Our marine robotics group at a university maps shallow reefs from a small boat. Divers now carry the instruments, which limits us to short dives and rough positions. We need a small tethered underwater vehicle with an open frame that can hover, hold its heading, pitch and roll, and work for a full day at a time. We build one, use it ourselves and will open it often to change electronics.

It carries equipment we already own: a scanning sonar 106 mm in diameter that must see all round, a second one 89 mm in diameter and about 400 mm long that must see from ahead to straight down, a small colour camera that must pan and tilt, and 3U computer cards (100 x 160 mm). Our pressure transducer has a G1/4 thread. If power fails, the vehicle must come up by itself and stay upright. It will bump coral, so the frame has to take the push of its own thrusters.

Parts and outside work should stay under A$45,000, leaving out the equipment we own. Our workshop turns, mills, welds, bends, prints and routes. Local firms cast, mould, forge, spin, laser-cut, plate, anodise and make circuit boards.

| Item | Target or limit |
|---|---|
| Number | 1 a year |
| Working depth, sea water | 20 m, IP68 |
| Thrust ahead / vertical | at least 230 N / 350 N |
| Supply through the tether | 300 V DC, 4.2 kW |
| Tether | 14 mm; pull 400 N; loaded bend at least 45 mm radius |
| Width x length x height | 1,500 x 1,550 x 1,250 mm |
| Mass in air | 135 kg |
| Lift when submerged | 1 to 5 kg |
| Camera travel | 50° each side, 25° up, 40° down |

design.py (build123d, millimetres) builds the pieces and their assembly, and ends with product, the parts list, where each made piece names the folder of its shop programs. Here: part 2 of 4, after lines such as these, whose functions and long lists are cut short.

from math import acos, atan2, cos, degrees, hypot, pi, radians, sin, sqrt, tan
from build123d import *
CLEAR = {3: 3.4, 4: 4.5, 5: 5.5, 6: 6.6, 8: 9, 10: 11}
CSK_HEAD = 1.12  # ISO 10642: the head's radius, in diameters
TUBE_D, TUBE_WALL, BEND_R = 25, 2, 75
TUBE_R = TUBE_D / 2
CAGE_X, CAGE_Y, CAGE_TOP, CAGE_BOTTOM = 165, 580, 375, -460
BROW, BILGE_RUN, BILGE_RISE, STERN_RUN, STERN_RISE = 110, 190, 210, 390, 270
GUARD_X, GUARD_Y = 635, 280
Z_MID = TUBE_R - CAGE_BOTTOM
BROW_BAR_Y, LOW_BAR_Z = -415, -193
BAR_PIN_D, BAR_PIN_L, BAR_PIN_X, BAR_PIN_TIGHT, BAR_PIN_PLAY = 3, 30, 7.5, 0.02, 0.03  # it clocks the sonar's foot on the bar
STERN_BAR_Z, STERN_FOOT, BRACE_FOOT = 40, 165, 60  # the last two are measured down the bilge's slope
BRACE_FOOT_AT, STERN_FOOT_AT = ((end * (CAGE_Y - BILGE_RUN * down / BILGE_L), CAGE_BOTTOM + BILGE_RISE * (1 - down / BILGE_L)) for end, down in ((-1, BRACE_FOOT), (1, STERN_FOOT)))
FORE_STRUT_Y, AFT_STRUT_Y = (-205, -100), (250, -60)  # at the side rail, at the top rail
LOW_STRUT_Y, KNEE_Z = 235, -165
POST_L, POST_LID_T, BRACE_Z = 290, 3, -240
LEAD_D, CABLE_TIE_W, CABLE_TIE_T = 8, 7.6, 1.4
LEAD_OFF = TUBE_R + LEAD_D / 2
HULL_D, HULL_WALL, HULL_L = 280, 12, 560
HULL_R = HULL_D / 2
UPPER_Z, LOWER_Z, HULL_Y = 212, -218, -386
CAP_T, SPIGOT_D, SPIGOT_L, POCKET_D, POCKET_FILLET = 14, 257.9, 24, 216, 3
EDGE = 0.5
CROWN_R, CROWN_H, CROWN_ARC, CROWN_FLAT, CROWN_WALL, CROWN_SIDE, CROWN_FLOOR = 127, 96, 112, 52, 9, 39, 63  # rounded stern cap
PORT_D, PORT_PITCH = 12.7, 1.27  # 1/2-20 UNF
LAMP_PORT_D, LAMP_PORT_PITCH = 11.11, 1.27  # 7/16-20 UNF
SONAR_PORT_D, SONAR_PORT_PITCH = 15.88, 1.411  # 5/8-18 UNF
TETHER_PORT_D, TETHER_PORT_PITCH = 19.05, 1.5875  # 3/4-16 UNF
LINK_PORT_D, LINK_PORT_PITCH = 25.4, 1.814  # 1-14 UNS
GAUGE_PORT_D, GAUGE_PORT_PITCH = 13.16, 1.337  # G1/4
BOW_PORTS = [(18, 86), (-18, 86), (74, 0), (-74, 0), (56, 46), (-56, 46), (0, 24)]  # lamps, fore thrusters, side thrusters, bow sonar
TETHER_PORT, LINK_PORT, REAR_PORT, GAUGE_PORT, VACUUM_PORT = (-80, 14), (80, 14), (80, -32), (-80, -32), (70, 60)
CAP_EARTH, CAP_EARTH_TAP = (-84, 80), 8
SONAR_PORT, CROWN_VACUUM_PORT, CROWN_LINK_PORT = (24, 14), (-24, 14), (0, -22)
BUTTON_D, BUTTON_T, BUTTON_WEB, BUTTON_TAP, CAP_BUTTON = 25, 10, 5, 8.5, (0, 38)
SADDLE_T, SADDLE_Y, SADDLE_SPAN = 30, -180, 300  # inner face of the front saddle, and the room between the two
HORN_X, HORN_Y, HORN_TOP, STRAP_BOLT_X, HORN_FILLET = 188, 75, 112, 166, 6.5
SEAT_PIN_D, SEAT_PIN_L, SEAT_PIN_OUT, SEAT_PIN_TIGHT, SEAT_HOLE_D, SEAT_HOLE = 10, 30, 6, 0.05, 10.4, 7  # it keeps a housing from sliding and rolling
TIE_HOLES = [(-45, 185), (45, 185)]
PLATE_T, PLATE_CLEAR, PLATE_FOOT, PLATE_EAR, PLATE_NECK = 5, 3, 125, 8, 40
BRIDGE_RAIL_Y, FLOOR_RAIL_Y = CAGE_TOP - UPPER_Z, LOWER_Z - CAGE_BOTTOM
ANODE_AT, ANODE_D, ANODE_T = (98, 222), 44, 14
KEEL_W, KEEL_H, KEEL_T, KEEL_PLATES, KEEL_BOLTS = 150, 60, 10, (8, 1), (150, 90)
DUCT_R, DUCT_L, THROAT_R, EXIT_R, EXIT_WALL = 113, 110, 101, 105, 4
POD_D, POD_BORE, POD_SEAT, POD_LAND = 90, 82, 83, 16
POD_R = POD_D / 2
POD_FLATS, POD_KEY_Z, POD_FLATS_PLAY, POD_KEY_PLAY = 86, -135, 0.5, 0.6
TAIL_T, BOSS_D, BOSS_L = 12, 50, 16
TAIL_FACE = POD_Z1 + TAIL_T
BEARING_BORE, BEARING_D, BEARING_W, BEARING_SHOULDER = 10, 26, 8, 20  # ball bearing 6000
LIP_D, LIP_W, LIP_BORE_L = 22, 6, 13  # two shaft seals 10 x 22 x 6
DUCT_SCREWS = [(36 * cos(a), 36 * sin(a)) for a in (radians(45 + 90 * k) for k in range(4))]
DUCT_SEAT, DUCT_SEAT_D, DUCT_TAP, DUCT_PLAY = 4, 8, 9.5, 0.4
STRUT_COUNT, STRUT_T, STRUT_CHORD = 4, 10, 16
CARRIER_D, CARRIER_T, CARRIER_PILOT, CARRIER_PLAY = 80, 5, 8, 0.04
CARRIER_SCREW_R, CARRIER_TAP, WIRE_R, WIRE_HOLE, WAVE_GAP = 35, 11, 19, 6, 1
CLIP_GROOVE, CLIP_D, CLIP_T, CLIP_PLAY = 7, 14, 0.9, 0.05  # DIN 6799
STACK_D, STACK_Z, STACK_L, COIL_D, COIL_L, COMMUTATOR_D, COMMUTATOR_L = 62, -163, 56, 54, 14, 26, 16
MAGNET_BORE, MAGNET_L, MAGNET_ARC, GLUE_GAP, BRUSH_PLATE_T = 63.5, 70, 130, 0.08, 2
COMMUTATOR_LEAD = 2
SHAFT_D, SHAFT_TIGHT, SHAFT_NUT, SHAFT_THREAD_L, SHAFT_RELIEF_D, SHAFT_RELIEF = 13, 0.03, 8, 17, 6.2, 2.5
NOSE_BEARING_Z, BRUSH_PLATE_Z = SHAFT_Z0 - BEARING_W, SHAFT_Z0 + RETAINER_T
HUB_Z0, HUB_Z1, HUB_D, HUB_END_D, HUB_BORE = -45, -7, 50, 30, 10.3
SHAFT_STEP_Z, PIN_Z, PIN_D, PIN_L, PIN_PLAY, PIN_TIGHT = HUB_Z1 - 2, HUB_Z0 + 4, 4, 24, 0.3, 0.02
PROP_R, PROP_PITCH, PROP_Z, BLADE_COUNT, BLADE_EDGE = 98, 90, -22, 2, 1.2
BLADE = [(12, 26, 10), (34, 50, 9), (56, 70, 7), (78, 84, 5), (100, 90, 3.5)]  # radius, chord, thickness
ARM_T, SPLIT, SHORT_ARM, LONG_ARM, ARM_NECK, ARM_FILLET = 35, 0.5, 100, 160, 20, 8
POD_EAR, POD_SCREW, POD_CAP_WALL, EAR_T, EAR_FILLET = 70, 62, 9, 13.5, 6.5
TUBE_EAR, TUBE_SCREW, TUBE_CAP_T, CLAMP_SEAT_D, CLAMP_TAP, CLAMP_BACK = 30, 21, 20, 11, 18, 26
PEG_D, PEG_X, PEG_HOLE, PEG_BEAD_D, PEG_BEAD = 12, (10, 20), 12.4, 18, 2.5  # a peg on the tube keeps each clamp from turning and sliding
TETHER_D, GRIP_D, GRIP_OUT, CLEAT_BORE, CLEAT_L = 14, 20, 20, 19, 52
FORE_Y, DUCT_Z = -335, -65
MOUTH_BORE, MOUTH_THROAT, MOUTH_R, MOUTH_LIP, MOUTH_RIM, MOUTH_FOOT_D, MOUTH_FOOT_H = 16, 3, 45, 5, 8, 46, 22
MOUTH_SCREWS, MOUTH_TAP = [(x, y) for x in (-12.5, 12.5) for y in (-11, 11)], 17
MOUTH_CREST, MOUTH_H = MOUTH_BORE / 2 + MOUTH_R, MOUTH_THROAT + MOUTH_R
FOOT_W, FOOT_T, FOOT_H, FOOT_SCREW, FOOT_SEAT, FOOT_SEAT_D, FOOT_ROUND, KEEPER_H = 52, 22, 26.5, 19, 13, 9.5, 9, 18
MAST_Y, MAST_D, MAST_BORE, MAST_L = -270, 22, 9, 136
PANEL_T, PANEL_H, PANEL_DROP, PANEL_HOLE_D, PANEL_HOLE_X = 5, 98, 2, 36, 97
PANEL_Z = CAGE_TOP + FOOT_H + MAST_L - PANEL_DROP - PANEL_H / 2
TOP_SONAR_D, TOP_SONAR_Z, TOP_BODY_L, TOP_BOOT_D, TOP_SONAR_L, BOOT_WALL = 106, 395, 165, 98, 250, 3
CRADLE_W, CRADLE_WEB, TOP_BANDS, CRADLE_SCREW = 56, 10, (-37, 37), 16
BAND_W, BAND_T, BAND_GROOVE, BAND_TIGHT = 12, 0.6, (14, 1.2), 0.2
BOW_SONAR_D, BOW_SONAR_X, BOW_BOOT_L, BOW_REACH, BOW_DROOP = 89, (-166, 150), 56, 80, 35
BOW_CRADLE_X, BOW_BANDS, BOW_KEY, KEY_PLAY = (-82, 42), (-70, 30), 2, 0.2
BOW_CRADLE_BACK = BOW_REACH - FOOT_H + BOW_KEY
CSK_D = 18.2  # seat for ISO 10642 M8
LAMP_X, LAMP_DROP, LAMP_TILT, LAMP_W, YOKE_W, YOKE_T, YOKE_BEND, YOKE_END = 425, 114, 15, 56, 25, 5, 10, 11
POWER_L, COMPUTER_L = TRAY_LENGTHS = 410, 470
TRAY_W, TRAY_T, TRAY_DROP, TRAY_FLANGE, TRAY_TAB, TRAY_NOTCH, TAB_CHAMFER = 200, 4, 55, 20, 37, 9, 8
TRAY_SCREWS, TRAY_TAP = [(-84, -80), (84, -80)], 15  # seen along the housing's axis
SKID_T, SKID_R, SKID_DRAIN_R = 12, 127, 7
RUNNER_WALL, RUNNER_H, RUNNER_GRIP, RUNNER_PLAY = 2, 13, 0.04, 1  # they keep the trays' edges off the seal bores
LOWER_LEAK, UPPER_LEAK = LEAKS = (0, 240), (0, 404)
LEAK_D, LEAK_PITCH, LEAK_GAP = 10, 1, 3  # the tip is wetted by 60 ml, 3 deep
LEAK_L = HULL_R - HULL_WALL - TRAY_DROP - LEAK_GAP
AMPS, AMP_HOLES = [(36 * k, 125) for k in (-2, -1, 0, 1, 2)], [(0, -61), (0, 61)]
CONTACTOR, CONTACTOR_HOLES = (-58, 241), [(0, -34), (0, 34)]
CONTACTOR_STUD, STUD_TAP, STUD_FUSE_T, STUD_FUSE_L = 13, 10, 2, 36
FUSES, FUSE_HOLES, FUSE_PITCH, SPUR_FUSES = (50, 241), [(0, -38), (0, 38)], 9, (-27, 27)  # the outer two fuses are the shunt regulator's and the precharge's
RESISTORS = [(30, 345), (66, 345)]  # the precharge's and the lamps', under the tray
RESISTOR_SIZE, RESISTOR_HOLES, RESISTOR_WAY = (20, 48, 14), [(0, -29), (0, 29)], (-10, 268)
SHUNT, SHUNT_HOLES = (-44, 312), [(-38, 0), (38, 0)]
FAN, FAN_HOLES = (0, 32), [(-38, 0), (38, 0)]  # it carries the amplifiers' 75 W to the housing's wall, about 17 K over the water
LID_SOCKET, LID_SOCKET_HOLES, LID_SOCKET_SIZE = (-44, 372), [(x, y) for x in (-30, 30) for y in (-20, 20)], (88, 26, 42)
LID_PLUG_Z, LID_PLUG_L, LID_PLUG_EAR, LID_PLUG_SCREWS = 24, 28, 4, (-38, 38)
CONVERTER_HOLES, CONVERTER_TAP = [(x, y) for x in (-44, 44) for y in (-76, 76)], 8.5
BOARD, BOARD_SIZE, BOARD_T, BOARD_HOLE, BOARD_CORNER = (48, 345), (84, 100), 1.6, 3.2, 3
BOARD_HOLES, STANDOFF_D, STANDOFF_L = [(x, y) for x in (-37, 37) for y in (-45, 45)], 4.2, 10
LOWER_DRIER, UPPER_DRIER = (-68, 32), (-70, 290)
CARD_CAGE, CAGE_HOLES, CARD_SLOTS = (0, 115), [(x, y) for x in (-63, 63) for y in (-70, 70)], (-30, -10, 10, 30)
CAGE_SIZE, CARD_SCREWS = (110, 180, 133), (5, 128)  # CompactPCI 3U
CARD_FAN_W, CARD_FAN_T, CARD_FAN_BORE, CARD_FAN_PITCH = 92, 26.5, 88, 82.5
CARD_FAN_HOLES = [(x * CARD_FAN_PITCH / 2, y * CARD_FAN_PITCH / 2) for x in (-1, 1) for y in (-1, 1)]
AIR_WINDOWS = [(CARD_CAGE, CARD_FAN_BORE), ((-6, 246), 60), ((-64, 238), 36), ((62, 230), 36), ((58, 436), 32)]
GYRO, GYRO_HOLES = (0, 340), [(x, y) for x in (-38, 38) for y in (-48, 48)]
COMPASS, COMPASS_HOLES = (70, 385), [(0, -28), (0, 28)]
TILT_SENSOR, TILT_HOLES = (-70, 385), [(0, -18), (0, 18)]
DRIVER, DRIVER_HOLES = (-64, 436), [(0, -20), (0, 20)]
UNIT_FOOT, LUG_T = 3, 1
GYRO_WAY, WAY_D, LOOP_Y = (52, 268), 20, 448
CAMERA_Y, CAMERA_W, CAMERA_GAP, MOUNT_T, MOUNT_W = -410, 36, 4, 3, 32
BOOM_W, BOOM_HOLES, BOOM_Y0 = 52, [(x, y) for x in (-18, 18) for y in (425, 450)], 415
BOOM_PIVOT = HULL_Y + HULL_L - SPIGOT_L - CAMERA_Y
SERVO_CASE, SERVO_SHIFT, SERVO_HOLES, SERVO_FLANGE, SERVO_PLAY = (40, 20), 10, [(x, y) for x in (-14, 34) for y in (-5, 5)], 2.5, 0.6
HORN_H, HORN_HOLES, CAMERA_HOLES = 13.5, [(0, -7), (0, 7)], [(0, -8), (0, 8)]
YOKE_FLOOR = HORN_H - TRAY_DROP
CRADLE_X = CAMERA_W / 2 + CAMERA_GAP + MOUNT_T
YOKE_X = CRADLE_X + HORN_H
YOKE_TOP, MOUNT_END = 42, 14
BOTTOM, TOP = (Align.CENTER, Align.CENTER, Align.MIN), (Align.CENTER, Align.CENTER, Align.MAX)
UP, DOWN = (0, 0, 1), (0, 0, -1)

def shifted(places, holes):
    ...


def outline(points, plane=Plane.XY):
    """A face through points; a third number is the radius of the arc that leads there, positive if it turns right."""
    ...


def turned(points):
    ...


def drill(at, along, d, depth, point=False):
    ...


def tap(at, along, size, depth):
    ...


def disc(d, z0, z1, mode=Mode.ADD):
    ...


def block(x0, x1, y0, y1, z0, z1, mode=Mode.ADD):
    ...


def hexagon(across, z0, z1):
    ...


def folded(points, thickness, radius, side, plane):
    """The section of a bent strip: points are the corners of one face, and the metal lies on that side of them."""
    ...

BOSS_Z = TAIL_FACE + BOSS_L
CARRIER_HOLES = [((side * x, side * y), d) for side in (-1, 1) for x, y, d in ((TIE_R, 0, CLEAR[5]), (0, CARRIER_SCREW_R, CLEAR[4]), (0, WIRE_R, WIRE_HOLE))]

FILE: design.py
def make_duct():
    half, lip = DUCT_L / 2, 3.5
    with BuildPart() as part:
        with BuildSketch(Plane.XZ):
            with BuildLine():
                Line((THROAT_R, -half + 22), (THROAT_R, 0))
                Spline((THROAT_R, 0), (EXIT_R, half), tangents=[(0, 1), (0.12, 1)])
                Line((EXIT_R, half), (EXIT_R + EXIT_WALL, half))
                Spline((EXIT_R + EXIT_WALL, half), (DUCT_R, 0), tangents=[(0.12, -1), (0, -1)])
                Line((DUCT_R, 0), (DUCT_R, lip - half))
                RadiusArc((DUCT_R, lip - half), (DUCT_R - lip, -half), lip)
                Spline((DUCT_R - lip, -half), (THROAT_R, -half + 22), tangents=[(-1, 0), (0, 1)])
            make_face()
        revolve(axis=Axis.Z)
        turned([((BOSS_D + DUCT_PLAY) / 2 + EDGE, TAIL_FACE), (POD_R, TAIL_FACE), (POD_R, TAIL_FACE + DUCT_SEAT), (BOSS_D / 2 + 4, BOSS_Z, -30),
                ((BOSS_D + DUCT_PLAY) / 2, BOSS_Z), ((BOSS_D + DUCT_PLAY) / 2, TAIL_FACE + EDGE)])
        for k in range(STRUT_COUNT):
            for r, z in ((BOSS_D / 2 + 5, TAIL_FACE + STRUT_CHORD / 2 + EDGE), (THROAT_R + 7, -half + STRUT_CHORD / 2 + 4)):
                with BuildSketch(Plane.YZ.rotated((0, 0, 360 * k / STRUT_COUNT)).offset(r)):
                    with Locations((0, z)):
                        Ellipse(STRUT_T / 2, STRUT_CHORD / 2)
            loft()
        for x, y in DUCT_SCREWS:
            drill((x, y, TAIL_FACE), UP, CLEAR[4], BOSS_L)
            drill((x, y, TAIL_FACE + DUCT_SEAT), UP, DUCT_SEAT_D, BOSS_L)
    return part.part


def blade_section(r, chord, thick):
    half, edge = chord / 2, BLADE_EDGE / 2
    rise = thick / 2 - edge
    arc = (half**2 + rise**2) / (2 * rise)
    lay = Plane.YZ.offset(r).shift_origin((r, 0, PROP_Z)).rotated((degrees(atan2(PROP_PITCH, 2 * pi * r)), 0, 0))
    return outline([(-half, -edge, arc), (-half, edge), (half, edge, arc), (half, -edge)], lay)


def make_propeller():  # right-handed
    with BuildPart() as blade:
        loft([blade_section(*station) for station in BLADE])
    with BuildPart() as part:
        with PolarLocations(0, BLADE_COUNT):
            add(blade.part)
        disc(2 * PROP_R, HUB_Z0, HUB_Z1, Mode.INTERSECT)
        turned([(0, HUB_Z0), (HUB_D / 2, HUB_Z0), (HUB_D / 2, PROP_Z - 6), (HUB_END_D / 2, HUB_Z1, -32), (0, HUB_Z1)])
        disc(HUB_BORE, HUB_Z0, HUB_Z1, Mode.SUBTRACT)
        slot = (PIN_D + PIN_PLAY) / 2
        block(-slot, slot, -PIN_L / 2 - 0.5, PIN_L / 2 + 0.5, HUB_Z0, PIN_Z + PIN_D / 2, Mode.SUBTRACT)
    return part.part


# ---------------------------------------------------------------- clamps and brackets
def pod_seat():
    """A pod clamp's bore, with the lands for the motor tube's flats."""
    with BuildSketch() as sketch:
        Circle(POD_R)
        Rectangle(2 * POD_D, POD_FLATS + POD_FLATS_PLAY, mode=Mode.INTERSECT)
    return sketch.sketch


def arm_face(length):
    back = length - SPLIT - CLAMP_BACK
    waist = [(POD_R + 18, ARM_NECK), (back - 10, ARM_NECK)] if length > SHORT_ARM else []
    half = [(SPLIT, POD_EAR), (CLAMP_BACK, POD_EAR), *waist, (back, TUBE_EAR), (length - SPLIT, TUBE_EAR)]
    with BuildSketch() as sketch:
        add(outline(half + [(x, -y) for x, y in half[::-1]]))
        fillet([v for v in sketch.vertices() if SPLIT + 1 < v.X < length - 2 * SPLIT], ARM_FILLET)
        add(pod_seat(), mode=Mode.SUBTRACT)
        with Locations((length, 0)):
            Circle(TUBE_R, mode=Mode.SUBTRACT)
    return sketch.sketch


def clamp_taps(length, near):
    return [hole for side in (-1, 1) for hole in (((SPLIT, side * near, ARM_T / 2), (1, 0, 0)), ((length - SPLIT, side * TUBE_SCREW, ARM_T / 2), (-1, 0, 0)))]


def clamp_body(face, length, near):
    with BuildPart() as part:
        extrude(face, ARM_T, dir=UP)
        for at, along in clamp_taps(length, near):
            tap(at, along, 6, CLAMP_TAP)
    return part.part


def make_short_arm():
    return clamp_body(arm_face(SHORT_ARM), SHORT_ARM, POD_SCREW)


def make_long_arm():
    return clamp_body(arm_face(LONG_ARM), LONG_ARM, POD_SCREW)


def cleat_face():
    with BuildSketch() as sketch:
        with Locations((CLEAT_L / 2, 0)):
            Rectangle(CLEAT_L - 2 * SPLIT, 2 * TUBE_EAR)
        Circle(CLEAT_BORE / 2, mode=Mode.SUBTRACT)
        with Locations((CLEAT_L, 0)):
            Circle(TUBE_R, mode=Mode.SUBTRACT)
    return sketch.sketch


CLEAT_HOLES = [(x, y, ARM_T) for x, y in MOUTH_SCREWS if x > 0]  # two of the bellmouth's screws pass the cleat, and two its cap


def make_cleat():
    with BuildPart() as part:
        add(clamp_body(cleat_face(), CLEAT_L, TUBE_SCREW))
        for at in CLEAT_HOLES:
            drill(at, DOWN, CLEAR[5], ARM_T)
    return part.part


def bellmouth_outside():
    """From the foot to where the lip begins."""
    foot, rim = MOUTH_FOOT_D / 2, MOUTH_CREST + MOUTH_LIP
    return [(foot - EDGE, 0), (foot, EDGE), (foot, MOUTH_FOOT_H), (rim, MOUTH_H - MOUTH_RIM), (rim, MOUTH_H - MOUTH_LIP)]


def bellmouth_flare():
    """From the crest to the foot."""
    return [(MOUTH_CREST, MOUTH_H), (MOUTH_BORE / 2, MOUTH_THROAT, -MOUTH_R), (MOUTH_BORE / 2, 0)]


def make_bellmouth():
    with BuildPart() as part:
        turned([*bellmouth_outside(), (MOUTH_CREST, MOUTH_H, -MOUTH_LIP), *bellmouth_flare()[1:]])
        for x, y in MOUTH_SCREWS:
            tap((x, y, 0), UP, 5, MOUTH_TAP)
    return part.part


def pod_cap_face():
    with BuildSketch() as sketch:
        Circle(POD_R + POD_CAP_WALL)
        Rectangle(2 * (SPLIT + EAR_T), 2 * POD_EAR)
        split(bisect_by=Plane.YZ.offset(SPLIT))
        fillet([v for v in sketch.vertices() if abs(v.X - SPLIT - EAR_T) < 0.01 and abs(v.Y) < POD_SCREW], EAR_FILLET)
        add(pod_seat(), mode=Mode.SUBTRACT)
    return sketch.sketch


def make_pod_cap():
    with BuildPart() as part:
        extrude(pod_cap_face(), ARM_T, dir=UP)
        for y in (-POD_SCREW, POD_SCREW):
            drill((SPLIT, y, ARM_T / 2), (1, 0, 0), CLEAR[6], EAR_T)
    return part.part


def half_clamp_face(bore, width, height, corner):
    """Half of a clamp that is split across x."""
    with BuildSketch() as sketch:
        with Locations((SPLIT, 0)):
            Rectangle(height - SPLIT, width, align=(Align.MIN, Align.CENTER))
        fillet(sketch.vertices().group_by(Axis.X)[-1], corner)
        Circle(bore / 2, mode=Mode.SUBTRACT)
    return sketch.sketch


def round_cap(bore):
    with BuildPart() as part:
        extrude(half_clamp_face(bore, 2 * TUBE_EAR, SPLIT + TUBE_CAP_T, 3), ARM_T, dir=UP)
        for y in (-TUBE_SCREW, TUBE_SCREW):
            drill((SPLIT, y, ARM_T / 2), (1, 0, 0), CLEAR[6], EAR_T)
            drill((SPLIT + EAR_T, y, ARM_T / 2), (1, 0, 0), CLAMP_SEAT_D, TUBE_CAP_T)
    return part.part


def make_tube_cap():
    with BuildPart() as part:
        add(round_cap(TUBE_D))
        drill((0, 0, ARM_T / 2), (1, 0, 0), PEG_HOLE, SPLIT + TUBE_CAP_T)
        drill((0, 0, ARM_T / 2), (1, 0, 0), PEG_BEAD_D, TUBE_R + PEG_BEAD)
    return part.part


def make_cleat_cap():
    with BuildPart() as part:
        add(round_cap(CLEAT_BORE))
        for at in CLEAT_HOLES:
            drill(at, DOWN, CLEAR[5], ARM_T)
    return part.part


def make_rail_foot():
    with BuildPart() as part:
        extrude(half_clamp_face(TUBE_D, FOOT_W, FOOT_H, FOOT_ROUND), FOOT_T, dir=UP)
        drill((FOOT_H, 0, FOOT_T / 2), (-1, 0, 0), 8, FOOT_H)
        drill((FOOT_H, 0, FOOT_T / 2 + BAR_PIN_X), (-1, 0, 0), BAR_PIN_D + BAR_PIN_PLAY, FOOT_H)  # for the sonar bar's pin
        for y in (-FOOT_SCREW, FOOT_SCREW):
            drill((SPLIT, y, FOOT_T / 2), (1, 0, 0), CLEAR[5], FOOT_H)
            drill((FOOT_SEAT, y, FOOT_T / 2), (1, 0, 0), FOOT_SEAT_D, FOOT_H)
    return part.part


def make_rail_keeper():
    with BuildPart() as part:
        extrude(half_clamp_face(TUBE_D, FOOT_W, KEEPER_H, FOOT_ROUND), FOOT_T, dir=UP)
        for y in (-FOOT_SCREW, FOOT_SCREW):
            drill((SPLIT, y, FOOT_T / 2), (1, 0, 0), 5, KEEPER_H)
    return part.part


def make_mast():
    with BuildPart() as part:
        disc(MAST_D, 0, MAST_L)
        disc(MAST_BORE, 0, MAST_L, Mode.SUBTRACT)
    return part.part


def panel_face():
    with BuildSketch() as sketch:
        Rectangle(2 * CAGE_X - MAST_D, PANEL_H)
        with Locations((-PANEL_HOLE_X, 0), (PANEL_HOLE_X, 0)):
            Circle(PANEL_HOLE_D / 2, mode=Mode.SUBTRACT)
        with Locations((0, -CRADLE_SCREW), (0, CRADLE_SCREW)):
            Circle(CLEAR[5] / 2, mode=Mode.SUBTRACT)
    return sketch.sketch


def make_sonar_panel():
    with BuildPart() as part:
        extrude(panel_face(), PANEL_T, dir=UP)
    return part.part


TOP_CRADLE_BACK = TOP_SONAR_D / 2 + CRADLE_WEB


def cradle_horn(sonar_d):
    return sqrt(sonar_d**2 - CRADLE_W**2) / 2


def cradle(sonar_d, back, z0, z1):
    """The sonar's axis is z, and the cradle lies toward +x."""
    block(cradle_horn(sonar_d) + 1, back, -CRADLE_W / 2, CRADLE_W / 2, z0, z1)
    disc(sonar_d, z0, z1, Mode.SUBTRACT)


def make_top_cradle():
    with BuildPart() as part:
        cradle(TOP_SONAR_D, TOP_CRADLE_BACK, -PANEL_H / 2, PANEL_H / 2)
        for z in TOP_BANDS:
            block(TOP_CRADLE_BACK - BAND_GROOVE[1], TOP_CRADLE_BACK, -CRADLE_W, CRADLE_W, z - BAND_GROOVE[0] / 2, z + BAND_GROOVE[0] / 2, Mode.SUBTRACT)
        for z in (-CRADLE_SCREW, CRADLE_SCREW):
            drill((TOP_CRADLE_BACK, 0, z), (-1, 0, 0), 5, 2 * CRADLE_WEB)
    return part.part


def make_bow_cradle():
    with BuildPart() as part:
        cradle(BOW_SONAR_D, BOW_CRADLE_BACK, *BOW_CRADLE_X)
        block(BOW_CRADLE_BACK - BOW_KEY, BOW_CRADLE_BACK, -CRADLE_W, CRADLE_W, -(FOOT_T + KEY_PLAY) / 2, (FOOT_T + KEY_PLAY) / 2, Mode.SUBTRACT)
        drill((BOW_CRADLE_BACK, 0, 0), (-1, 0, 0), CLEAR[8], BOW_CRADLE_BACK)
        with Locations(Plane((BOW_SONAR_D / 2, 0, 0), z_dir=(1, 0, 0))):
            Cone(CSK_D / 2, 0, CSK_D / 2, align=BOTTOM, mode=Mode.SUBTRACT)
            Cone(CSK_D / 2 + 0.9, CSK_D / 2, 0.9, align=TOP, mode=Mode.SUBTRACT)
            disc(CSK_D + 1.8, -3, -0.9, Mode.SUBTRACT)
    return part.part


def make_lamp_yoke():
    """The lamp's pivot is the x axis."""
    top, x = LAMP_DROP - FOOT_H, LAMP_W / 2 + YOKE_T
    with BuildPart() as part:
        extrude(folded([(-x, -YOKE_END), (-x, top), (x, top), (x, -YOKE_END)], YOKE_T, YOKE_BEND, Side.RIGHT, Plane.XZ), YOKE_W / 2, both=True)
        drill((-x, 0, 0), (1, 0, 0), CLEAR[6], 2 * x)
        drill((0, 0, top), DOWN, CLEAR[8], YOKE_T)
    return part.part


# ---------------------------------------------------------------- trays and camera mount
LOWER_UNITS = [(AMPS, AMP_HOLES), ([CONTACTOR], CONTACTOR_HOLES), ([FUSES], FUSE_HOLES), ([SHUNT], SHUNT_HOLES), ([FAN], FAN_HOLES), ([LID_SOCKET], LID_SOCKET_HOLES)]
UPPER_UNITS = [([CARD_CAGE], CAGE_HOLES), ([COMPASS], COMPASS_HOLES), ([TILT_SENSOR], TILT_HOLES), ([DRIVER], DRIVER_HOLES)]
LOWER_TAPS = [*(at for places, holes in LOWER_UNITS for at in shifted(places, holes)), LOWER_DRIER]
UPPER_TAPS = [*(at for places, holes in UPPER_UNITS for at in shifted(places, holes)), UPPER_DRIER]
GYRO_TAPS = shifted([GYRO], GYRO_HOLES)
CARD_FAN_TAPS, RESISTOR_TAPS = shifted([CARD_CAGE], CARD_FAN_HOLES), shifted(RESISTORS, RESISTOR_HOLES)
STANDOFFS = shifted([BOARD], BOARD_HOLES)
POWER_WINDOWS, COMPUTER_WINDOWS = [(RESISTOR_WAY, WAY_D)], [(GYRO_WAY, WAY_D), *AIR_WINDOWS]


def tray(length, holes, windows):
    x, tab = TRAY_W / 2, TRAY_W / 2 - TRAY_NOTCH
    with BuildPart() as part:
        sides = folded([(-x, -TRAY_FLANGE), (-x, 0), (x, 0), (x, -TRAY_FLANGE)], TRAY_T, TRAY_T, Side.RIGHT, Plane.XZ.offset(-TRAY_NOTCH))
        extrude(sides, length - 2 * TRAY_NOTCH, dir=(0, 1, 0))
        ends = folded([(0, -TRAY_TAB), (0, 0), (length, 0), (length, -TRAY_TAB)], TRAY_T, TRAY_T, Side.RIGHT, Plane.YZ)
        extrude(ends, tab, both=True)
        chamfer(part.edges().filter_by(Axis.Y).group_by(Axis.Z)[0], TAB_CHAMFER)
        for u, v in TRAY_SCREWS:
            drill((u, 0, v + TRAY_DROP), (0, 1, 0), CLEAR[5], length)
        with BuildSketch():
            for places, d in holes + windows:
                with Locations(places):
                    Circle(d / 2)
        extrude(amount=-TRAY_T, mode=Mode.SUBTRACT)
    return part.part


def make_power_tray():
    return tray(POWER_L, [(LOWER_TAPS + RESISTOR_TAPS, 4), (STANDOFFS, STANDOFF_D), ([LOWER_LEAK], LEAK_D)], POWER_WINDOWS)


def make_computer_tray():
    return tray(COMPUTER_L, [(UPPER_TAPS + GYRO_TAPS + BOOM_HOLES + CARD_FAN_TAPS, 4), ([UPPER_LEAK], LEAK_D)], COMPUTER_WINDOWS)


def skid_face():
    with BuildSketch() as sketch:
        Circle(SKID_R)
        split(bisect_by=Plane.XZ.offset(TRAY_DROP + TRAY_T), keep=Keep.TOP)
        with Locations((0, -SKID_R)):
            Circle(SKID_DRAIN_R, mode=Mode.SUBTRACT)
    return sketch.sketch


def make_tray_skid():
    with BuildPart() as part:
        extrude(skid_face(), SKID_T, dir=UP)
        for x, y in TRAY_SCREWS:
            drill((x, y, 0), UP, 5, SKID_T)
    return part.part


def make_leak_board():
    with BuildPart() as part:
        with BuildSketch():
            RectangleRounded(*BOARD_SIZE, BOARD_CORNER)
            with Locations(BOARD_HOLES):
                Circle(BOARD_HOLE / 2, mode=Mode.SUBTRACT)
        extrude(amount=BOARD_T)
    return part.part


BOOM_TAPS = [(y, BOOM_PIVOT - x) for x, y in SERVO_HOLES]
SERVO_WINDOW = (SERVO_CASE[1] + SERVO_PLAY, SERVO_CASE[0] + SERVO_PLAY)


def boom_face():
    end = BOOM_PIVOT + 22
    with BuildSketch() as sketch:
        with Locations((0, (BOOM_Y0 + end) / 2)):
            RectangleRounded(BOOM_W, end - BOOM_Y0, 6)
        with Locations((0, BOOM_PIVOT - SERVO_SHIFT)):
            Rectangle(*SERVO_WINDOW, mode=Mode.SUBTRACT)
        with Locations(BOOM_HOLES):
            Circle(CLEAR[4] / 2, mode=Mode.SUBTRACT)
    return sketch.sketch


def make_camera_boom():
    with BuildPart() as part:
        extrude(boom_face(), TRAY_T, dir=UP)
        for x, y in BOOM_TAPS:
            drill((x, y, 0), UP, 3, TRAY_T)
    return part.part


def make_pan_yoke():
    with BuildPart() as part:
        extrude(folded([(-MOUNT_END, YOKE_FLOOR), (YOKE_X, YOKE_FLOOR), (YOKE_X, YOKE_TOP)], MOUNT_T, MOUNT_T, Side.LEFT, Plane.XZ), MOUNT_W / 2, both=True)
        for y, x in HORN_HOLES:
            drill((x, y, YOKE_FLOOR), UP, CLEAR[3], MOUNT_T)
        with BuildSketch(Plane.YZ.offset(YOKE_X)):
            with Locations((0, SERVO_SHIFT)):
                Rectangle(*SERVO_WINDOW)
            with Locations([(y, z) for z, y in SERVO_HOLES]):
                Circle(3 / 2)
        extrude(amount=-MOUNT_T, mode=Mode.SUBTRACT)
    return part.part


def make_tilt_cradle():
    top = CAMERA_W / 2 + MOUNT_T
    with BuildPart() as part:
        extrude(folded([(CRADLE_X, -MOUNT_END), (CRADLE_X, top), (-MOUNT_END, top)], MOUNT_T, MOUNT_T, Side.LEFT, Plane.XZ), MOUNT_END, both=True)
        for z, y in HORN_HOLES:
            drill((CRADLE_X, y, z), (-1, 0, 0), CLEAR[3], MOUNT_T)
        for x, y in CAMERA_HOLES:
            drill((x, y, top), DOWN, CLEAR[3], MOUNT_T)
    return part.part


# ---------------------------------------------------------------- standard parts
def make_cap_screw(d, length):  # ISO 4762
    head, key = {3: (5.5, 2.5), 4: (7, 3), 5: (8.5, 4), 6: (10, 5), 8: (13, 6)}[d]
    with BuildPart() as part:
        turned([(0, -length), (d / 2 - 0.4, -length), (d / 2, 0.4 - length), (d / 2, 0), (head / 2, 0), (head / 2, 0.9 * d), (head / 2 - 0.1 * d, d), (0, d)])
        with BuildSketch(Plane.XY.offset(d)):
            RegularPolygon(key / 2, 6, major_radius=False)
        extrude(amount=-0.55 * d, mode=Mode.SUBTRACT)
    return part.part


def make_hex_bolt(d, length):  # ISO 4017
    across, head = {8: (13, 5.3), 10: (16, 6.4)}[d]
    with BuildPart() as part:
        hexagon(across, 0, head)
        disc(d, -length, 0)
    return part.part


def make_countersunk_screw(d, length):  # ISO 10642
    head, key = CSK_HEAD * d, {8: 5}[d]
    with BuildPart() as part:
        turned([(0, -length), (d / 2, -length), (d / 2, d / 2 - head), (head, 0), (0, 0)])
        with BuildSketch():
            RegularPolygon(key / 2, 6, major_radius=False)
        extrude(amount=-0.7 * key, mode=Mode.SUBTRACT)
    return part.part


def make_tapping_screw():  # 4.2 x 19
    with BuildPart() as part:
        turned([(0, -19), (0.4, -19), (2.1, -15.6), (2.1, 0), (4, 0), (4, 2), (2.6, 3.5), (0, 3.5)])
    return part.part


def make_lock_nut(d):  # ISO 7040
    across, high, collar = {8: (13, 6.8, 9.2), 10: (16, 8.4, 11.4)}[d]
    with BuildPart() as part:
        hexagon(across, 0, high)
        with Locations((0, 0, high)):
            Cone(0.47 * across, 0.4 * across, collar - high, align=BOTTOM)
        disc(d, 0, collar, Mode.SUBTRACT)
    return part.part


def make_ring(bore, outside, length, z0=0):
    with BuildPart() as part:
        disc(outside, z0, z0 + length)
        disc(bore, z0, z0 + length, Mode.SUBTRACT)
    return part.part


def make_pin(d, length, z0=0):
    with BuildPart() as part:
        disc(d, z0, z0 + length)
        chamfer(part.edges().filter_by(GeomType.CIRCLE), d / 10)
    return part.part


def make_shaft_clip():  # DIN 6799
    with BuildPart() as part:
        add(make_ring(CLIP_GROOVE, CLIP_D, CLIP_T))
        block(0, CLIP_D, -0.42 * CLIP_GROOVE, 0.42 * CLIP_GROOVE, 0, CLIP_T, Mode.SUBTRACT)
    return part.part


def make_o_ring(bore, cord):
    with BuildPart() as part:
        Torus((bore + cord) / 2, cord / 2)
    return part.part


def make_wave_washer():  # three waves, drawn 0.3 higher than it sits
    strip, height = 0.3, WAVE_GAP + 0.3
    wave = [(radians(a), (height - strip) * (1 + cos(radians(3 * a))) / 2) for a in range(0, 360, 15)]
    rims = [Edge.make_spline([Vector(r * cos(a), r * sin(a), z) for a, z in wave], periodic=True) for r in (BEARING_SHOULDER / 2 + 0.5, BEARING_D / 2 - 0.25)]
    with BuildPart() as part:
        add(Solid.extrude(Face.make_surface_from_curves(*rims), (0, 0, strip)))
    return part.part


def make_gland():  # M16
    with BuildPart() as part:
        hexagon(19, 0, 3.5)
        turned([(0, -8), (8, -8), (8, 0), (7.6, 0), (7.6, 5.5), (10.6, 5.5), (10.6, 19), (7.6, 25), (0, 25)])
        disc(9, -8, 25, Mode.SUBTRACT)
    return part.part


# ---------------------------------------------------------------- bought units
def make_magnet():
    with BuildPart() as part:
        z0, r0, r1 = STACK_Z + (STACK_L - MAGNET_L) / 2, MAGNET_BORE / 2, POD_BORE / 2 - GLUE_GAP
        side = Plane.XZ.rotated((0, 0, 90 - MAGNET_ARC / 2))
        revolve(outline([(r0, z0), (r1, z0), (r1, z0 + MAGNET_L), (r0, z0 + MAGNET_L)], side), Axis.Z, MAGNET_ARC)
    return part.part


def make_armature():  # twelve slots, end windings and commutator
    z0, z1 = STACK_Z - COIL_L, STACK_Z + STACK_L + COIL_L
    with BuildPart() as part:
        with BuildSketch(Plane.XY.offset(STACK_Z)):
            Circle(STACK_D / 2)
            with PolarLocations(STACK_D / 2, 12):
                Rectangle(6, 2.5, mode=Mode.SUBTRACT)
        extrude(amount=STACK_L)
        r = COIL_D / 2
        end, bar = z0 - COMMUTATOR_L, COMMUTATOR_D / 2
        turned([(0, end), (bar - COMMUTATOR_LEAD, end), (bar, end + COMMUTATOR_LEAD), (bar, z0), (r - 8, z0), (r, z0 + 8, -8), (r, z1 - 8), (r - 8, z1, -8), (0, z1)])
        disc(SHAFT_D, z0 - COMMUTATOR_L, z1, Mode.SUBTRACT)
    return part.part


BRUSH_Z = BRUSH_PLATE_Z + BRUSH_PLATE_T + 6


def make_brush_plate():  # two sprung brushes in their boxes
    with BuildPart() as part:
        add(make_ring(COMMUTATOR_D + 4, CARRIER_D, BRUSH_PLATE_T, BRUSH_PLATE_Z))
        with Locations((0, 0, BRUSH_Z)):
            with PolarLocations(26, 2, start_angle=45):
                Box(20, 10, 12)
            with PolarLocations(15, 2, start_angle=45):
                Box(6, 7, 8)
        disc(COMMUTATOR_D + 0.1, BRUSH_PLATE_Z, BRUSH_Z + 6, Mode.SUBTRACT)
        for (x, y), d in CARRIER_HOLES:
            drill((x, y, BRUSH_PLATE_Z), UP, d, BRUSH_PLATE_T)
    return part.part


def make_lip_seal():  # drawn with its lip free
    r, shaft = LIP_D / 2, BEARING_BORE / 2
    with BuildPart() as part:
        turned([(shaft + 1.5, 0), (r, 0), (r, LIP_W), (r - 1.5, LIP_W), (r - 1.5, 1.5), (shaft + 2.5, 1.5), (shaft + 2.5, LIP_W - 0.5), (shaft + 1, LIP_W - 0.5),
                (shaft - 0.2, LIP_W - 2)])
    return part.part


PORT_SEAL = {LAMP_PORT_D: (14, 1.8), PORT_D: (15, 1.8), SONAR_PORT_D: (19, 1.8), TETHER_PORT_D: (22, 1.8), LINK_PORT_D: (28, 1.8)}  # O-ring under each bulkhead fitting

def port_fitting(d):
    """Hexagon, thread and O-ring groove of what screws into a port."""
    bore, cord = PORT_SEAL[d]
    hexagon(bore + 7, 0, 8)
    disc(d, 1 - CAP_T, 0)
    r0, r1 = bore / 2 - 0.3, bore / 2 + cord + 0.3
    revolve(outline([(r0, 0), (r1, 0), (r1, 0.78 * cord), (r0, 0.78 * cord)], Plane.XZ), Axis.Z, mode=Mode.SUBTRACT)


def socket_d(d):
    return round(d + 3)


def make_bulkhead(d):
    with BuildPart() as part:
        port_fitting(d)
        disc(socket_d(d), 8, 24)
        disc(d - 3, 16, 24, Mode.SUBTRACT)
        block(-1, 1, d / 2 - 3, d / 2, 16, 24)  # key
    return part.part


PLUG_L = 58


def make_plug(d):
    r = socket_d(d) / 2
    with BuildPart() as part:
        turned([(r, 11), (r + 3.5, 11), (r + 3.5, 34), (r, 36), (r - 2, PLUG_L), (0, PLUG_L), (0, 24), (r, 24)])
        disc(d - 3.2, 16.5, 24)  # insert
        block(-1.1, 1.1, d / 2 - 3.1, d / 2 - 1, 16.5, 24, Mode.SUBTRACT)  # keyway
    return part.part


def make_vacuum_plug():
    with BuildPart() as part:
        port_fitting(PORT_D)
        disc(14, 8, 14)
    return part.part


GAUGE_L = 52


def make_pressure_gauge():  # G1/4 with its own seal
    with BuildPart() as part:
        hexagon(22, 0, 9)
        disc(GAUGE_PORT_D, -12, 0)
        disc(21, 9, GAUGE_L)
        disc(4, -12, -2, Mode.SUBTRACT)
    return part.part


def make_leak_sensor():
    with BuildPart() as part:
        hexagon(13, 0, 5)
        turned([(0, -LEAK_L), (4, 4 - LEAK_L), (4, -2 * TRAY_T), (LEAK_D / 2, -2 * TRAY_T), (LEAK_D / 2, 0), (4, 0), (4, 12), (0, 12)])
    return part.part


def make_band(r, back, screw=60):
    """A worm-drive clamp round a cylinder, and round a cradle whose back lies at x = back; it is drawn as tight as its screw pulls it."""
    with BuildPart() as part:
        with BuildSketch():
            for grow, mode in ((BAND_T, Mode.ADD), (0, Mode.SUBTRACT)):
                add(band_path(r + grow, back + grow, CRADLE_W / 2 + grow), mode=mode)
        extrude(amount=BAND_W / 2, both=True)
        with PolarLocations(r + BAND_T / 2, 1, start_angle=180 + screw):
            Box(6, 12, 7, align=(Align.MIN, Align.CENTER, Align.CENTER))
            with Locations((3.5, 7.5, 0)):
                Cylinder(2.5, 4, rotation=(90, 0, 0))
    return part.part


def band_path(r, back, half):
    touch = atan2(half, back) + acos(r / hypot(back, half))
    x, y = r * cos(touch), r * sin(touch)
    return outline([(back, -half), (back, half), (x, y), (-r, 0, -r), (x, -y, -r)])


def make_cable_tie():
    """Round a frame tube, and round a lead that lies toward +x."""
    lean = acos((TUBE_R - LEAD_D / 2) / LEAD_OFF)
    with BuildPart() as part:
        with BuildSketch():
            for grow, mode in ((CABLE_TIE_T, Mode.ADD), (0, Mode.SUBTRACT)):
                big, small = TUBE_R + grow, LEAD_D / 2 + grow
                (x, y), (u, v) = ((centre + r * cos(lean), r * sin(lean)) for centre, r in ((0, big), (LEAD_OFF, small)))
                add(outline([(x, y), (-big, 0, -big), (x, -y, -big), (u, -v), (u, v, -small)]), mode=mode)
        extrude(amount=CABLE_TIE_W / 2, both=True)
        with PolarLocations(TUBE_R + CABLE_TIE_T / 2, 1, start_angle=degrees(lean)):
            Box(6, 9, CABLE_TIE_W + 3, align=(Align.MIN, Align.CENTER, Align.CENTER))
    return part.part


def make_runner(length):  # it grips a tray's flange, between the cap and the skid
    with BuildPart() as part:
        with BuildSketch():
            with Locations((0, -RUNNER_WALL)):
                Rectangle(TRAY_T + 2 * RUNNER_WALL, RUNNER_H, align=(Align.CENTER, Align.MIN))
            fillet(vertices().group_by(Axis.Y)[0], RUNNER_WALL)
            Rectangle(TRAY_T - RUNNER_GRIP, RUNNER_H, align=(Align.CENTER, Align.MIN), mode=Mode.SUBTRACT)
        extrude(amount=length / 2 - RUNNER_PLAY, both=True)
    return part.part


def make_button_anode():
    with BuildPart() as part:
        Cone(BUTTON_D / 2, BUTTON_D / 2 - 2, BUTTON_T, align=BOTTOM)
        disc(CLEAR[4], 0, BUTTON_T, Mode.SUBTRACT)
        disc(8, BUTTON_WEB, BUTTON_T, Mode.SUBTRACT)
    return part.part


def make_anode():
    with BuildPart() as part:
        Cone(ANODE_D / 2, ANODE_D / 2 - 4, ANODE_T, align=BOTTOM)
        disc(CLEAR[8], 0, ANODE_T, Mode.SUBTRACT)
    return part.part


def boot(d, z0, z1, corner):
    r = d / 2
    turned([(r, z0), (r, z1 - corner), (r - corner, z1, -corner), (0, z1), (0, z1 - BOOT_WALL), (r - corner, z1 - BOOT_WALL),
            (r - BOOT_WALL, z1 - corner, corner - BOOT_WALL), (r - BOOT_WALL, z0)])


def make_top_sonar():  # the cradle sits in the waist between its end caps
    r = TOP_SONAR_D / 2
    low, high = (PANEL_Z - TOP_SONAR_Z + side * (PANEL_H / 2 + 0.5) for side in (-1, 1))
    with BuildPart() as part:
        turned([(0, -28), (7, -28), (7, -12), (20, -3), (20, 0), (r - 2, 0), (r + 1.5, 3), (r + 1.5, low), (r, low), (r, high), (r + 1.5, high),
                (r + 1.5, TOP_BODY_L - 4), (TOP_BOOT_D / 2, TOP_BODY_L), (4.05, TOP_BODY_L), (4.05, TOP_BODY_L - 20), (0, TOP_BODY_L - 20)])
    return part.part


def make_top_sonar_boot():
    with BuildPart() as part:
        boot(TOP_BOOT_D, TOP_BODY_L, TOP_SONAR_L, 10)
    return part.part


def transducer(z, width, height):
    with BuildPart() as part:
        disc(8, z - 20, z + 8)
        disc(30, z + 0.1, z + 6)
        block(-width / 2, width / 2, -12, 8, z + 6, z + 6 + height)
    return part.part


def make_top_transducer():
    return transducer(TOP_BODY_L, 76, 62)


BOW_TAIL = Rot(0, 0, -55) * Location(Plane((BOW_SONAR_D / 2 + 24, 0, BOW_SONAR_X[1] - 40), z_dir=(1, 0, 0)))  # where its lead leaves


def make_bow_sonar():
    (x0, x1), r = BOW_SONAR_X, BOW_SONAR_D / 2
    with BuildPart() as part:
        turned([(0, x0), (r + 1, x0), (r + 3, x0 + 2), (r + 3, x0 + 24), (r, x0 + 28), (r, x1 - 18), (r + 2, x1 - 15), (r + 2, x1), (4.05, x1), (4.05, x1 - 20), (0, x1 - 20)])
        with Locations(BOW_TAIL):
            Cylinder(9, 30, align=TOP)
    return part.part


def make_bow_sonar_boot():
    with BuildPart() as part:
        boot(BOW_SONAR_D, BOW_SONAR_X[1], BOW_SONAR_X[1] + BOW_BOOT_L, 26)
    return part.part


def make_bow_sonar_end():
    x0 = BOW_SONAR_X[0]
    with BuildPart() as part:
        turned([(0, x0), (41, x0), (41, x0 - 10), (36, x0 - 10), (36, x0 - 20), (31, x0 - 25, 5), (0, x0 - 25)])
    return part.part


def make_bow_transducer():
    return transducer(BOW_SONAR_X[1], 62, 30)


LENS_Z, LENS_D, LAMP_TAIL = 54, 44, -66


def make_lamp():
    """It shines along z, and swings about x."""
    with BuildPart() as part:
        turned([(0, LAMP_TAIL), (8, LAMP_TAIL), (9, -48), (19, -48), (25, -42, -6), (25, 16), (39, 30), (41, 36), (41, 54), (35, 60, -6), (26, 60), (LENS_D / 2, 56),
                (LENS_D / 2, LENS_Z - 4), (0, LENS_Z - 4)])
        Cylinder(9, LAMP_W, rotation=(0, 90, 0))
        for side in (-1, 1):
            drill((side * LAMP_W / 2, 0, 0), (-side, 0, 0), 6, 12)
    return part.part


def make_lamp_glass():
    with BuildPart() as part:
        disc(LENS_D, LENS_Z - 4, LENS_Z)
    return part.part


def unit(foot, body, holes, extras=()):
    """A boxed unit on a mounting foot; extras are its terminals and sockets."""
    with BuildPart() as part:
        Box(*foot, UNIT_FOOT, align=BOTTOM)
        Box(*body, align=BOTTOM)
        for size, (x, y) in extras:
            with Locations((x, y, body[2])):
                Box(*size, align=BOTTOM)
        for x, y in holes:
            drill((x, y, 0), UP, CLEAR[4], UNIT_FOOT)
    return part.part


AMP_H, FUSE_H, CONTACTOR_H, CONVERTER_H, SHUNT_H, FAN_H, DRIVER_H, TERMINAL_H = 76, 26, 58, 62, 40, 63, 16, 8
AMP_FUSES = [FUSE_PITCH * (k - 2) for k in range(len(AMPS))]


def make_amplifier():
    return unit((25, 132), (25, 110, AMP_H), AMP_HOLES, [((12, 22, TERMINAL_H), (0, -38)), ((8, 30, TERMINAL_H), (0, 0)), ((12, 22, TERMINAL_H), (0, 38))])


def make_fuse_block():
    fuses = [((5, 19, 14), (x, 0)) for x in (*AMP_FUSES, *SPUR_FUSES)]
    return unit((70, 86), (70, 64, FUSE_H), FUSE_HOLES, [*fuses, ((66, 10, TERMINAL_H), (0, -24)), *(((10, 10, TERMINAL_H), (x, 24)) for x in SPUR_FUSES)])


def make_stud_fuse():  # its tab lies on a terminal of the contactor
    with BuildPart() as part:
        block(-6, 6, -STUD_FUSE_L, 6, 0, STUD_FUSE_T)
        block(-7, 7, -STUD_FUSE_L, -10, 0, 14)
        disc(CLEAR[5], 0, STUD_FUSE_T, Mode.SUBTRACT)
    return part.part


def make_resistor():  # both leads leave by the end toward +y
    return unit((RESISTOR_SIZE[0], RESISTOR_SIZE[1] + 20), RESISTOR_SIZE, RESISTOR_HOLES)


def make_converter():
    return unit((104, 164), (104, 138, CONVERTER_H), CONVERTER_HOLES, [((14, 40, 10), (-38, -14)), ((14, 60, 10), (38, 30))])


def make_shunt_regulator():
    return unit((88, 44), (64, 44, SHUNT_H), SHUNT_HOLES, [((24, 10, TERMINAL_H), (0, 0))])


def make_fan():  # the air passes along y, through the slots of its guards
    with BuildPart() as part:
        add(unit((88, 25), (60, 25, FAN_H), FAN_HOLES))
        with BuildSketch(Plane.XZ) as slots:
            with Locations((0, FAN_H - 30)):
                for r, mode in ((28, Mode.ADD), (21, Mode.SUBTRACT), (19, Mode.ADD), (12, Mode.SUBTRACT)):
                    Circle(r, mode=mode)
                for turn in (45, -45):
                    Rectangle(60, 3, rotation=turn, mode=Mode.SUBTRACT)
        extrude(slots.sketch, 13, both=True, mode=Mode.SUBTRACT)
    return part.part


def make_card_fan():  # the air passes along z, through the slots of its guard
    with BuildPart() as part:
        with BuildSketch() as slots:
            for outer in range(CARD_FAN_BORE // 2, 20, -9):
                Circle(outer)
                Circle(outer - 7.5, mode=Mode.SUBTRACT)
            for turn in (45, -45):
                Rectangle(CARD_FAN_W, 3, rotation=turn, mode=Mode.SUBTRACT)
            with Locations(CARD_FAN_HOLES):
                Circle(CLEAR[4] / 2)
        with BuildSketch() as case:
            RectangleRounded(CARD_FAN_W, CARD_FAN_W, 5)
            add(slots.sketch, mode=Mode.SUBTRACT)
        extrude(case.sketch, CARD_FAN_T)
    return part.part


def plug_tongue(play, mode):
    """Keyed by one cut corner; y = 0 is the socket's face."""
    x, z = 30 + play, 11 + play
    extrude(outline([(-x, LID_PLUG_Z - z), (x, LID_PLUG_Z - z), (x, LID_PLUG_Z + z - 5), (x - 5, LID_PLUG_Z + z), (-x, LID_PLUG_Z + z)], Plane.XZ), 12 + play, dir=(0, -1, 0), mode=mode)


def make_lid_socket():
    w, deep, _ = LID_SOCKET_SIZE
    with BuildPart() as part:
        with Locations((0, -deep / 2)):
            add(unit((w, 2 * deep), LID_SOCKET_SIZE, LID_SOCKET_HOLES, [((w - 4, 12, TERMINAL_H), (0, 0))]))
        plug_tongue(0.2, Mode.SUBTRACT)
        for x in LID_PLUG_SCREWS:
            drill((x, 0, LID_PLUG_Z), (0, -1, 0), 4, 10)
    return part.part


def make_lid_plug():
    with BuildPart() as part:
        for w, deep in ((LID_SOCKET_SIZE[0], LID_PLUG_EAR), (62, LID_PLUG_L)):
            block(-w / 2, w / 2, 0, deep, LID_PLUG_Z - 15, LID_PLUG_Z + 15)
        plug_tongue(0, Mode.ADD)
        for x in LID_PLUG_SCREWS:
            drill((x, 0, LID_PLUG_Z), (0, 1, 0), CLEAR[4], LID_PLUG_EAR)
    return part.part


def make_contactor():
    with BuildPart() as part:
        with BuildSketch():
            SlotOverall(80, 24, rotation=90)
        extrude(amount=UNIT_FOOT)
        disc(52, 0, CONTACTOR_H)
        with Locations((-CONTACTOR_STUD, 0, CONTACTOR_H), (CONTACTOR_STUD, 0, CONTACTOR_H)):
            Cylinder(5, TERMINAL_H, align=BOTTOM)
        drill((-CONTACTOR_STUD, 0, CONTACTOR_H + TERMINAL_H), DOWN, 5, STUD_TAP)
        for x, y in CONTACTOR_HOLES:
            drill((x, y, 0), UP, CLEAR[4], UNIT_FOOT)
    return part.part


def make_gyro():
    return unit((90, 110), (90, 84, 38), GYRO_HOLES)


def make_compass():
    return unit((40, 66), (40, 44, 24), COMPASS_HOLES)


def make_tilt_sensor():
    return unit((24, 46), (24, 24, 24), TILT_HOLES)


def make_servo_driver():
    return unit((30, 50), (30, 30, DRIVER_H), DRIVER_HOLES, [((24, 6, TERMINAL_H), (0, y)) for y in (-9, 9)])


def make_drier():
    with BuildPart() as part:
        disc(40, 0, 22)
        disc(9, UNIT_FOOT, 22, Mode.SUBTRACT)
        disc(CLEAR[4], 0, UNIT_FOOT, Mode.SUBTRACT)
    return part.part


CARD_FLOOR, CARD_PANEL = 16.5, 2.5


def make_card_cage():
    w, deep, h = CAGE_SIZE
    with BuildPart() as part:
        add(unit((w + 30, deep), CAGE_SIZE, CAGE_HOLES))
        block(4 - w / 2, w / 2 - 4, 18 - deep / 2, deep / 2, CARD_FLOOR + 2, h - CARD_FLOOR - 2, Mode.SUBTRACT)
        block(-w, w, 35 - deep / 2, deep / 2 - 20, 35, h - 35, Mode.SUBTRACT)
        for x in CARD_SLOTS:
            block(x - 7, x - 5, 18 - deep / 2, deep / 2, CARD_FLOOR, h - CARD_FLOOR + 0.3, Mode.SUBTRACT)
            block(x - 3, x + 11, 24 - deep / 2, deep / 2 - 16, 0, h, Mode.SUBTRACT)  # floor and top are open between the guides
            for z in CARD_SCREWS:
                drill((x, deep / 2, z), (0, -1, 0), 3, 8)
    return part.part


def make_card(chips):
    """A 3U card, 100 x 160, behind its front panel at y = 0."""
    h = CAGE_SIZE[2]
    with BuildPart() as part:
        block(-9.8, 9.8, 0, CARD_PANEL, 1.5, h - 1.5)
        block(-6.8, -5.2, -160, 0, CARD_FLOOR, h - CARD_FLOOR)
        block(-5.2, 6, -162, -146, 22, 72)
        for z in (42, 66, 90):
            block(-4, 4, CARD_PANEL, CARD_PANEL + 6, z - 8, z + 8)
        for y, z, size, high in chips:
            block(-5.2, high - 5.2, y - size / 2, y + size / 2, z - size / 2, z + size / 2)
        for z in CARD_SCREWS:
            drill((0, 0, z), (0, 1, 0), CLEAR[3], CARD_PANEL)
    return part.part


def make_servo():
    """A standard servo: z is its output axis, and 0 the upper face of its flange."""
    length, width = SERVO_CASE
    with BuildPart() as part:
        with Locations((SERVO_SHIFT, 0, -28)):
            Box(length, width, 35.5, align=BOTTOM)
        with Locations((SERVO_SHIFT, 0, 0)):
            Box(length + 15, width, SERVO_FLANGE, align=TOP)
        disc(6.1, 0, 7.5, Mode.SUBTRACT)
        for x, y in SERVO_HOLES:
            drill((x, y, 0), DOWN, CLEAR[3], SERVO_FLANGE)
    return part.part


def make_servo_horn():
    with BuildPart() as part:
        disc(6, 0, HORN_H)
        disc(20, HORN_H - 5, HORN_H)
        for x, y in HORN_HOLES:
            drill((x, y, HORN_H), DOWN, 3, 5)
    return part.part


def make_camera():
    half = CAMERA_W / 2
    with BuildPart() as part:
        block(-half, half, -28, 22, -half, half)
        fillet(part.edges().filter_by(Axis.Y), 3)
        with Locations(Plane.XZ):
            disc(26, 28, 46)
            disc(20, 43, 46, Mode.SUBTRACT)
        for x, y in CAMERA_HOLES:
            drill((x, y, half), DOWN, 3, 6)
    return part.part


def make_grommet(d):
    r, lip = d / 2, 1 + d / 40
    with BuildPart() as part:
        turned([(r - 3, 2), (r + lip, 2), (r + lip, 0), (r, 0), (r, -TRAY_T), (r + lip, -TRAY_T), (r, -TRAY_T - 3), (r - 3, -TRAY_T - 3)])
    return part.part


# ---------------------------------------------------------------- places
def frame(at, x, z):
    """A place; heights are measured from the guard rails."""
    return Location(Plane(Vector(at) + (0, 0, Z_MID), x_dir=x, z_dir=z))


def facing(at, way):
    return Location(Plane(at, z_dir=way))


def laid(a, b, across):
    """For a tube that runs from a to b, with its z as near to across as it can be."""
    x, across = (Vector(b) - Vector(a)).normalized(), Vector(across)
    return frame(a, x, across - x * across.dot(x))


X, Y, Z = Vector(1, 0, 0), Vector(0, 1, 0), Vector(0, 0, 1)
SIDES, FLIP, HALF_TURN = (1, -1), Rot(180, 0, 0), Rot(0, 0, 180)

HOOPS = [frame((s * CAGE_X, 0, 0), Y, X) for s in SIDES]
CROSSBARS = [frame((-CAGE_X, *at), X, way) for at, way in (((BROW_BAR_Y, CAGE_TOP), Y), ((CAGE_Y, STERN_BAR_Z), Z), (STERN_FOOT_AT, (0, BILGE_RUN, BILGE_RISE)))]
SLEEVES = [frame((s * CAGE_X, -CAGE_Y, LOW_BAR_Z), Y, X * s) for s in SIDES]
SONAR_BAR = frame((0, -CAGE_Y, LOW_BAR_Z), Y, X)
GUARD_RAILS = [laid((s * CAGE_X, end * CAGE_Y, 0), (s * GUARD_X, end * GUARD_Y, 0), Z * -s * end) for end in (-1, 1) for s in SIDES]
SIDE_RAILS = [frame((s * GUARD_X, 0, 0), Y * s, Z) for s in SIDES]
FORE_STRUTS, AFT_STRUTS = ([laid((s * GUARD_X, y0, 0), (s * CAGE_X, y1, CAGE_TOP), Y) for s in SIDES] for y0, y1 in (FORE_STRUT_Y, AFT_STRUT_Y))
LOW_STRUTS = [frame((0, end * LOW_STRUT_Y, 0), X * s, Y * -s) for end in (-1, 1) for s in SIDES]
POSTS = [frame((s * CAGE_X, FORE_Y, CAGE_BOTTOM), Z, Y) for s in SIDES]
BRACES = [laid((s * CAGE_X, FORE_Y, BRACE_Z), (s * CAGE_X, *BRACE_FOOT_AT), Z) for s in SIDES]
CORNERS = [frame((s * GUARD_X, -GUARD_Y, 0), (s * (CAGE_X - GUARD_X), GUARD_Y - CAGE_Y, 0), Z * s) for s in SIDES]

# saddles: z points away from the room between the two; lower pair first
SADDLES = [frame((0, y, z), X * -end * up, Y * end) for z, up in ((LOWER_Z, -1), (UPPER_Z, 1)) for y, end in ((SADDLE_Y, -1), (SADDLE_Y + SADDLE_SPAN, 1))]
TIE_FACES = [saddle * Pos(x, y, SADDLE_T + PLATE_T + KEEL_T * plates) for saddle, plates in zip(SADDLES, (*KEEL_PLATES, 0, 0)) for x, y in TIE_HOLES]
GUSSETS = [saddle * Location(Plane((s * (CAGE_X - TUBE_R), y, SADDLE_T + PLATE_T), x_dir=X * -s, z_dir=Y * s)) * Pos(0, 0, -PLATE_T / 2)
           for saddle, y in zip(SADDLES, [FLOOR_RAIL_Y] * 2 + [BRIDGE_RAIL_Y] * 2) for s in SIDES]
KEELS = [saddle * Pos(0, TIE_HOLES[0][1], SADDLE_T + PLATE_T + KEEL_T * k) for saddle, count in zip(SADDLES, KEEL_PLATES) for k in range(count)]
SADDLE_FACES = [saddle * Pos(x, y) * FLIP for saddle in SADDLES[:2] for x, y in TIE_HOLES]
SEAT_PINS = [saddle * facing((0, HULL_R - SEAT_PIN_OUT, SADDLE_T / 2), Y) for saddle in SADDLES[::2]]
STRAP_BOLTS = [saddle * Pos(x, 0, SADDLE_T / 2) * Rot(90, 0, 180 * (x < 0)) for saddle in SADDLES for x in (-STRAP_BOLT_X, STRAP_BOLT_X)]
ANODES = [saddle * Pos(*ANODE_AT, SADDLE_T + PLATE_T) for saddle in SADDLES[:2]]
TIE_ROD_L, TIE_ROD_OUT = SADDLE_SPAN + 2 * (SADDLE_T + PLATE_T) + 30, 15

HULLS = [frame((0, HULL_Y, LOWER_Z), -X, Y), frame((0, HULL_Y, UPPER_Z), X, Y)]
BOW_CAP, STERN_CAP, DOME_SEAT, CROWN = CAPS = [frame((0, y, z), X * -end, Y * end) for z in (LOWER_Z, UPPER_Z) for y, end in ((HULL_Y, -1), (HULL_Y + HULL_L, 1))]
DOME = DOME_SEAT * Pos(0, 0, CAP_T)
PORTS = [*(BOW_CAP * Pos(*at, CAP_T) for at in BOW_PORTS), STERN_CAP * Pos(*REAR_PORT, CAP_T), CROWN * Pos(*SONAR_PORT, CROWN_H)]
LAMP_PORTS, THRUSTER_PORTS, SONAR_PORTS = PORTS[:2], [*PORTS[2:6], PORTS[7]], [PORTS[6], PORTS[8]]
VACUUM_PLUGS = [STERN_CAP * Pos(*VACUUM_PORT, CAP_T), CROWN * Pos(*CROWN_VACUUM_PORT, CROWN_H)]
TETHER_SOCKET, GAUGE = STERN_CAP * Pos(*TETHER_PORT, CAP_T), STERN_CAP * Pos(*GAUGE_PORT, 0) * FLIP
LINKS = [STERN_CAP * Pos(*LINK_PORT, CAP_T), CROWN * Pos(*CROWN_LINK_PORT, CROWN_H)]
CONVERTER = STERN_CAP * FLIP

POWER, COMPUTER = TRAYS = [cap * Location(Plane((0, -TRAY_DROP, -SPIGOT_L), x_dir=X, z_dir=Y)) for cap in (BOW_CAP, CROWN)]
SKIDS = [cap * Pos(0, 0, -SPIGOT_L - length - SKID_T) for cap, length in zip((BOW_CAP, CROWN), TRAY_LENGTHS)]
RUNNERS = [place * Pos(s * (TRAY_W - TRAY_T) / 2, length / 2, -TRAY_FLANGE) * Rot(90, 0, 0) for place, length in zip(TRAYS, TRAY_LENGTHS) for s in SIDES]
EARTH_STUD = STERN_CAP * Pos(*CAP_EARTH, -SPIGOT_L) * FLIP
LEAK_SENSORS = [place * Pos(*at) for place, at in zip(TRAYS, LEAKS)]
LID_PLUG = POWER * Pos(LID_SOCKET[0], LID_SOCKET[1] + LID_SOCKET_SIZE[1] / 2)
CARDS = [COMPUTER * Pos(CARD_CAGE[0] + x, CARD_CAGE[1] + CAGE_SIZE[1] / 2, 0) for x in CARD_SLOTS]
STUD_FUSE = POWER * Pos(CONTACTOR[0] - CONTACTOR_STUD, CONTACTOR[1], CONTACTOR_H + TERMINAL_H)
RESISTOR_PLACES = [POWER * Pos(*at, -TRAY_T) * FLIP for at in RESISTORS]
CARD_FAN = COMPUTER * Pos(*CARD_CAGE, -TRAY_T) * FLIP
BOARD_PLACE = POWER * Pos(*BOARD, STANDOFF_L - TRAY_T)
EYE = frame((0, CAMERA_Y, UPPER_Z), X, Z)
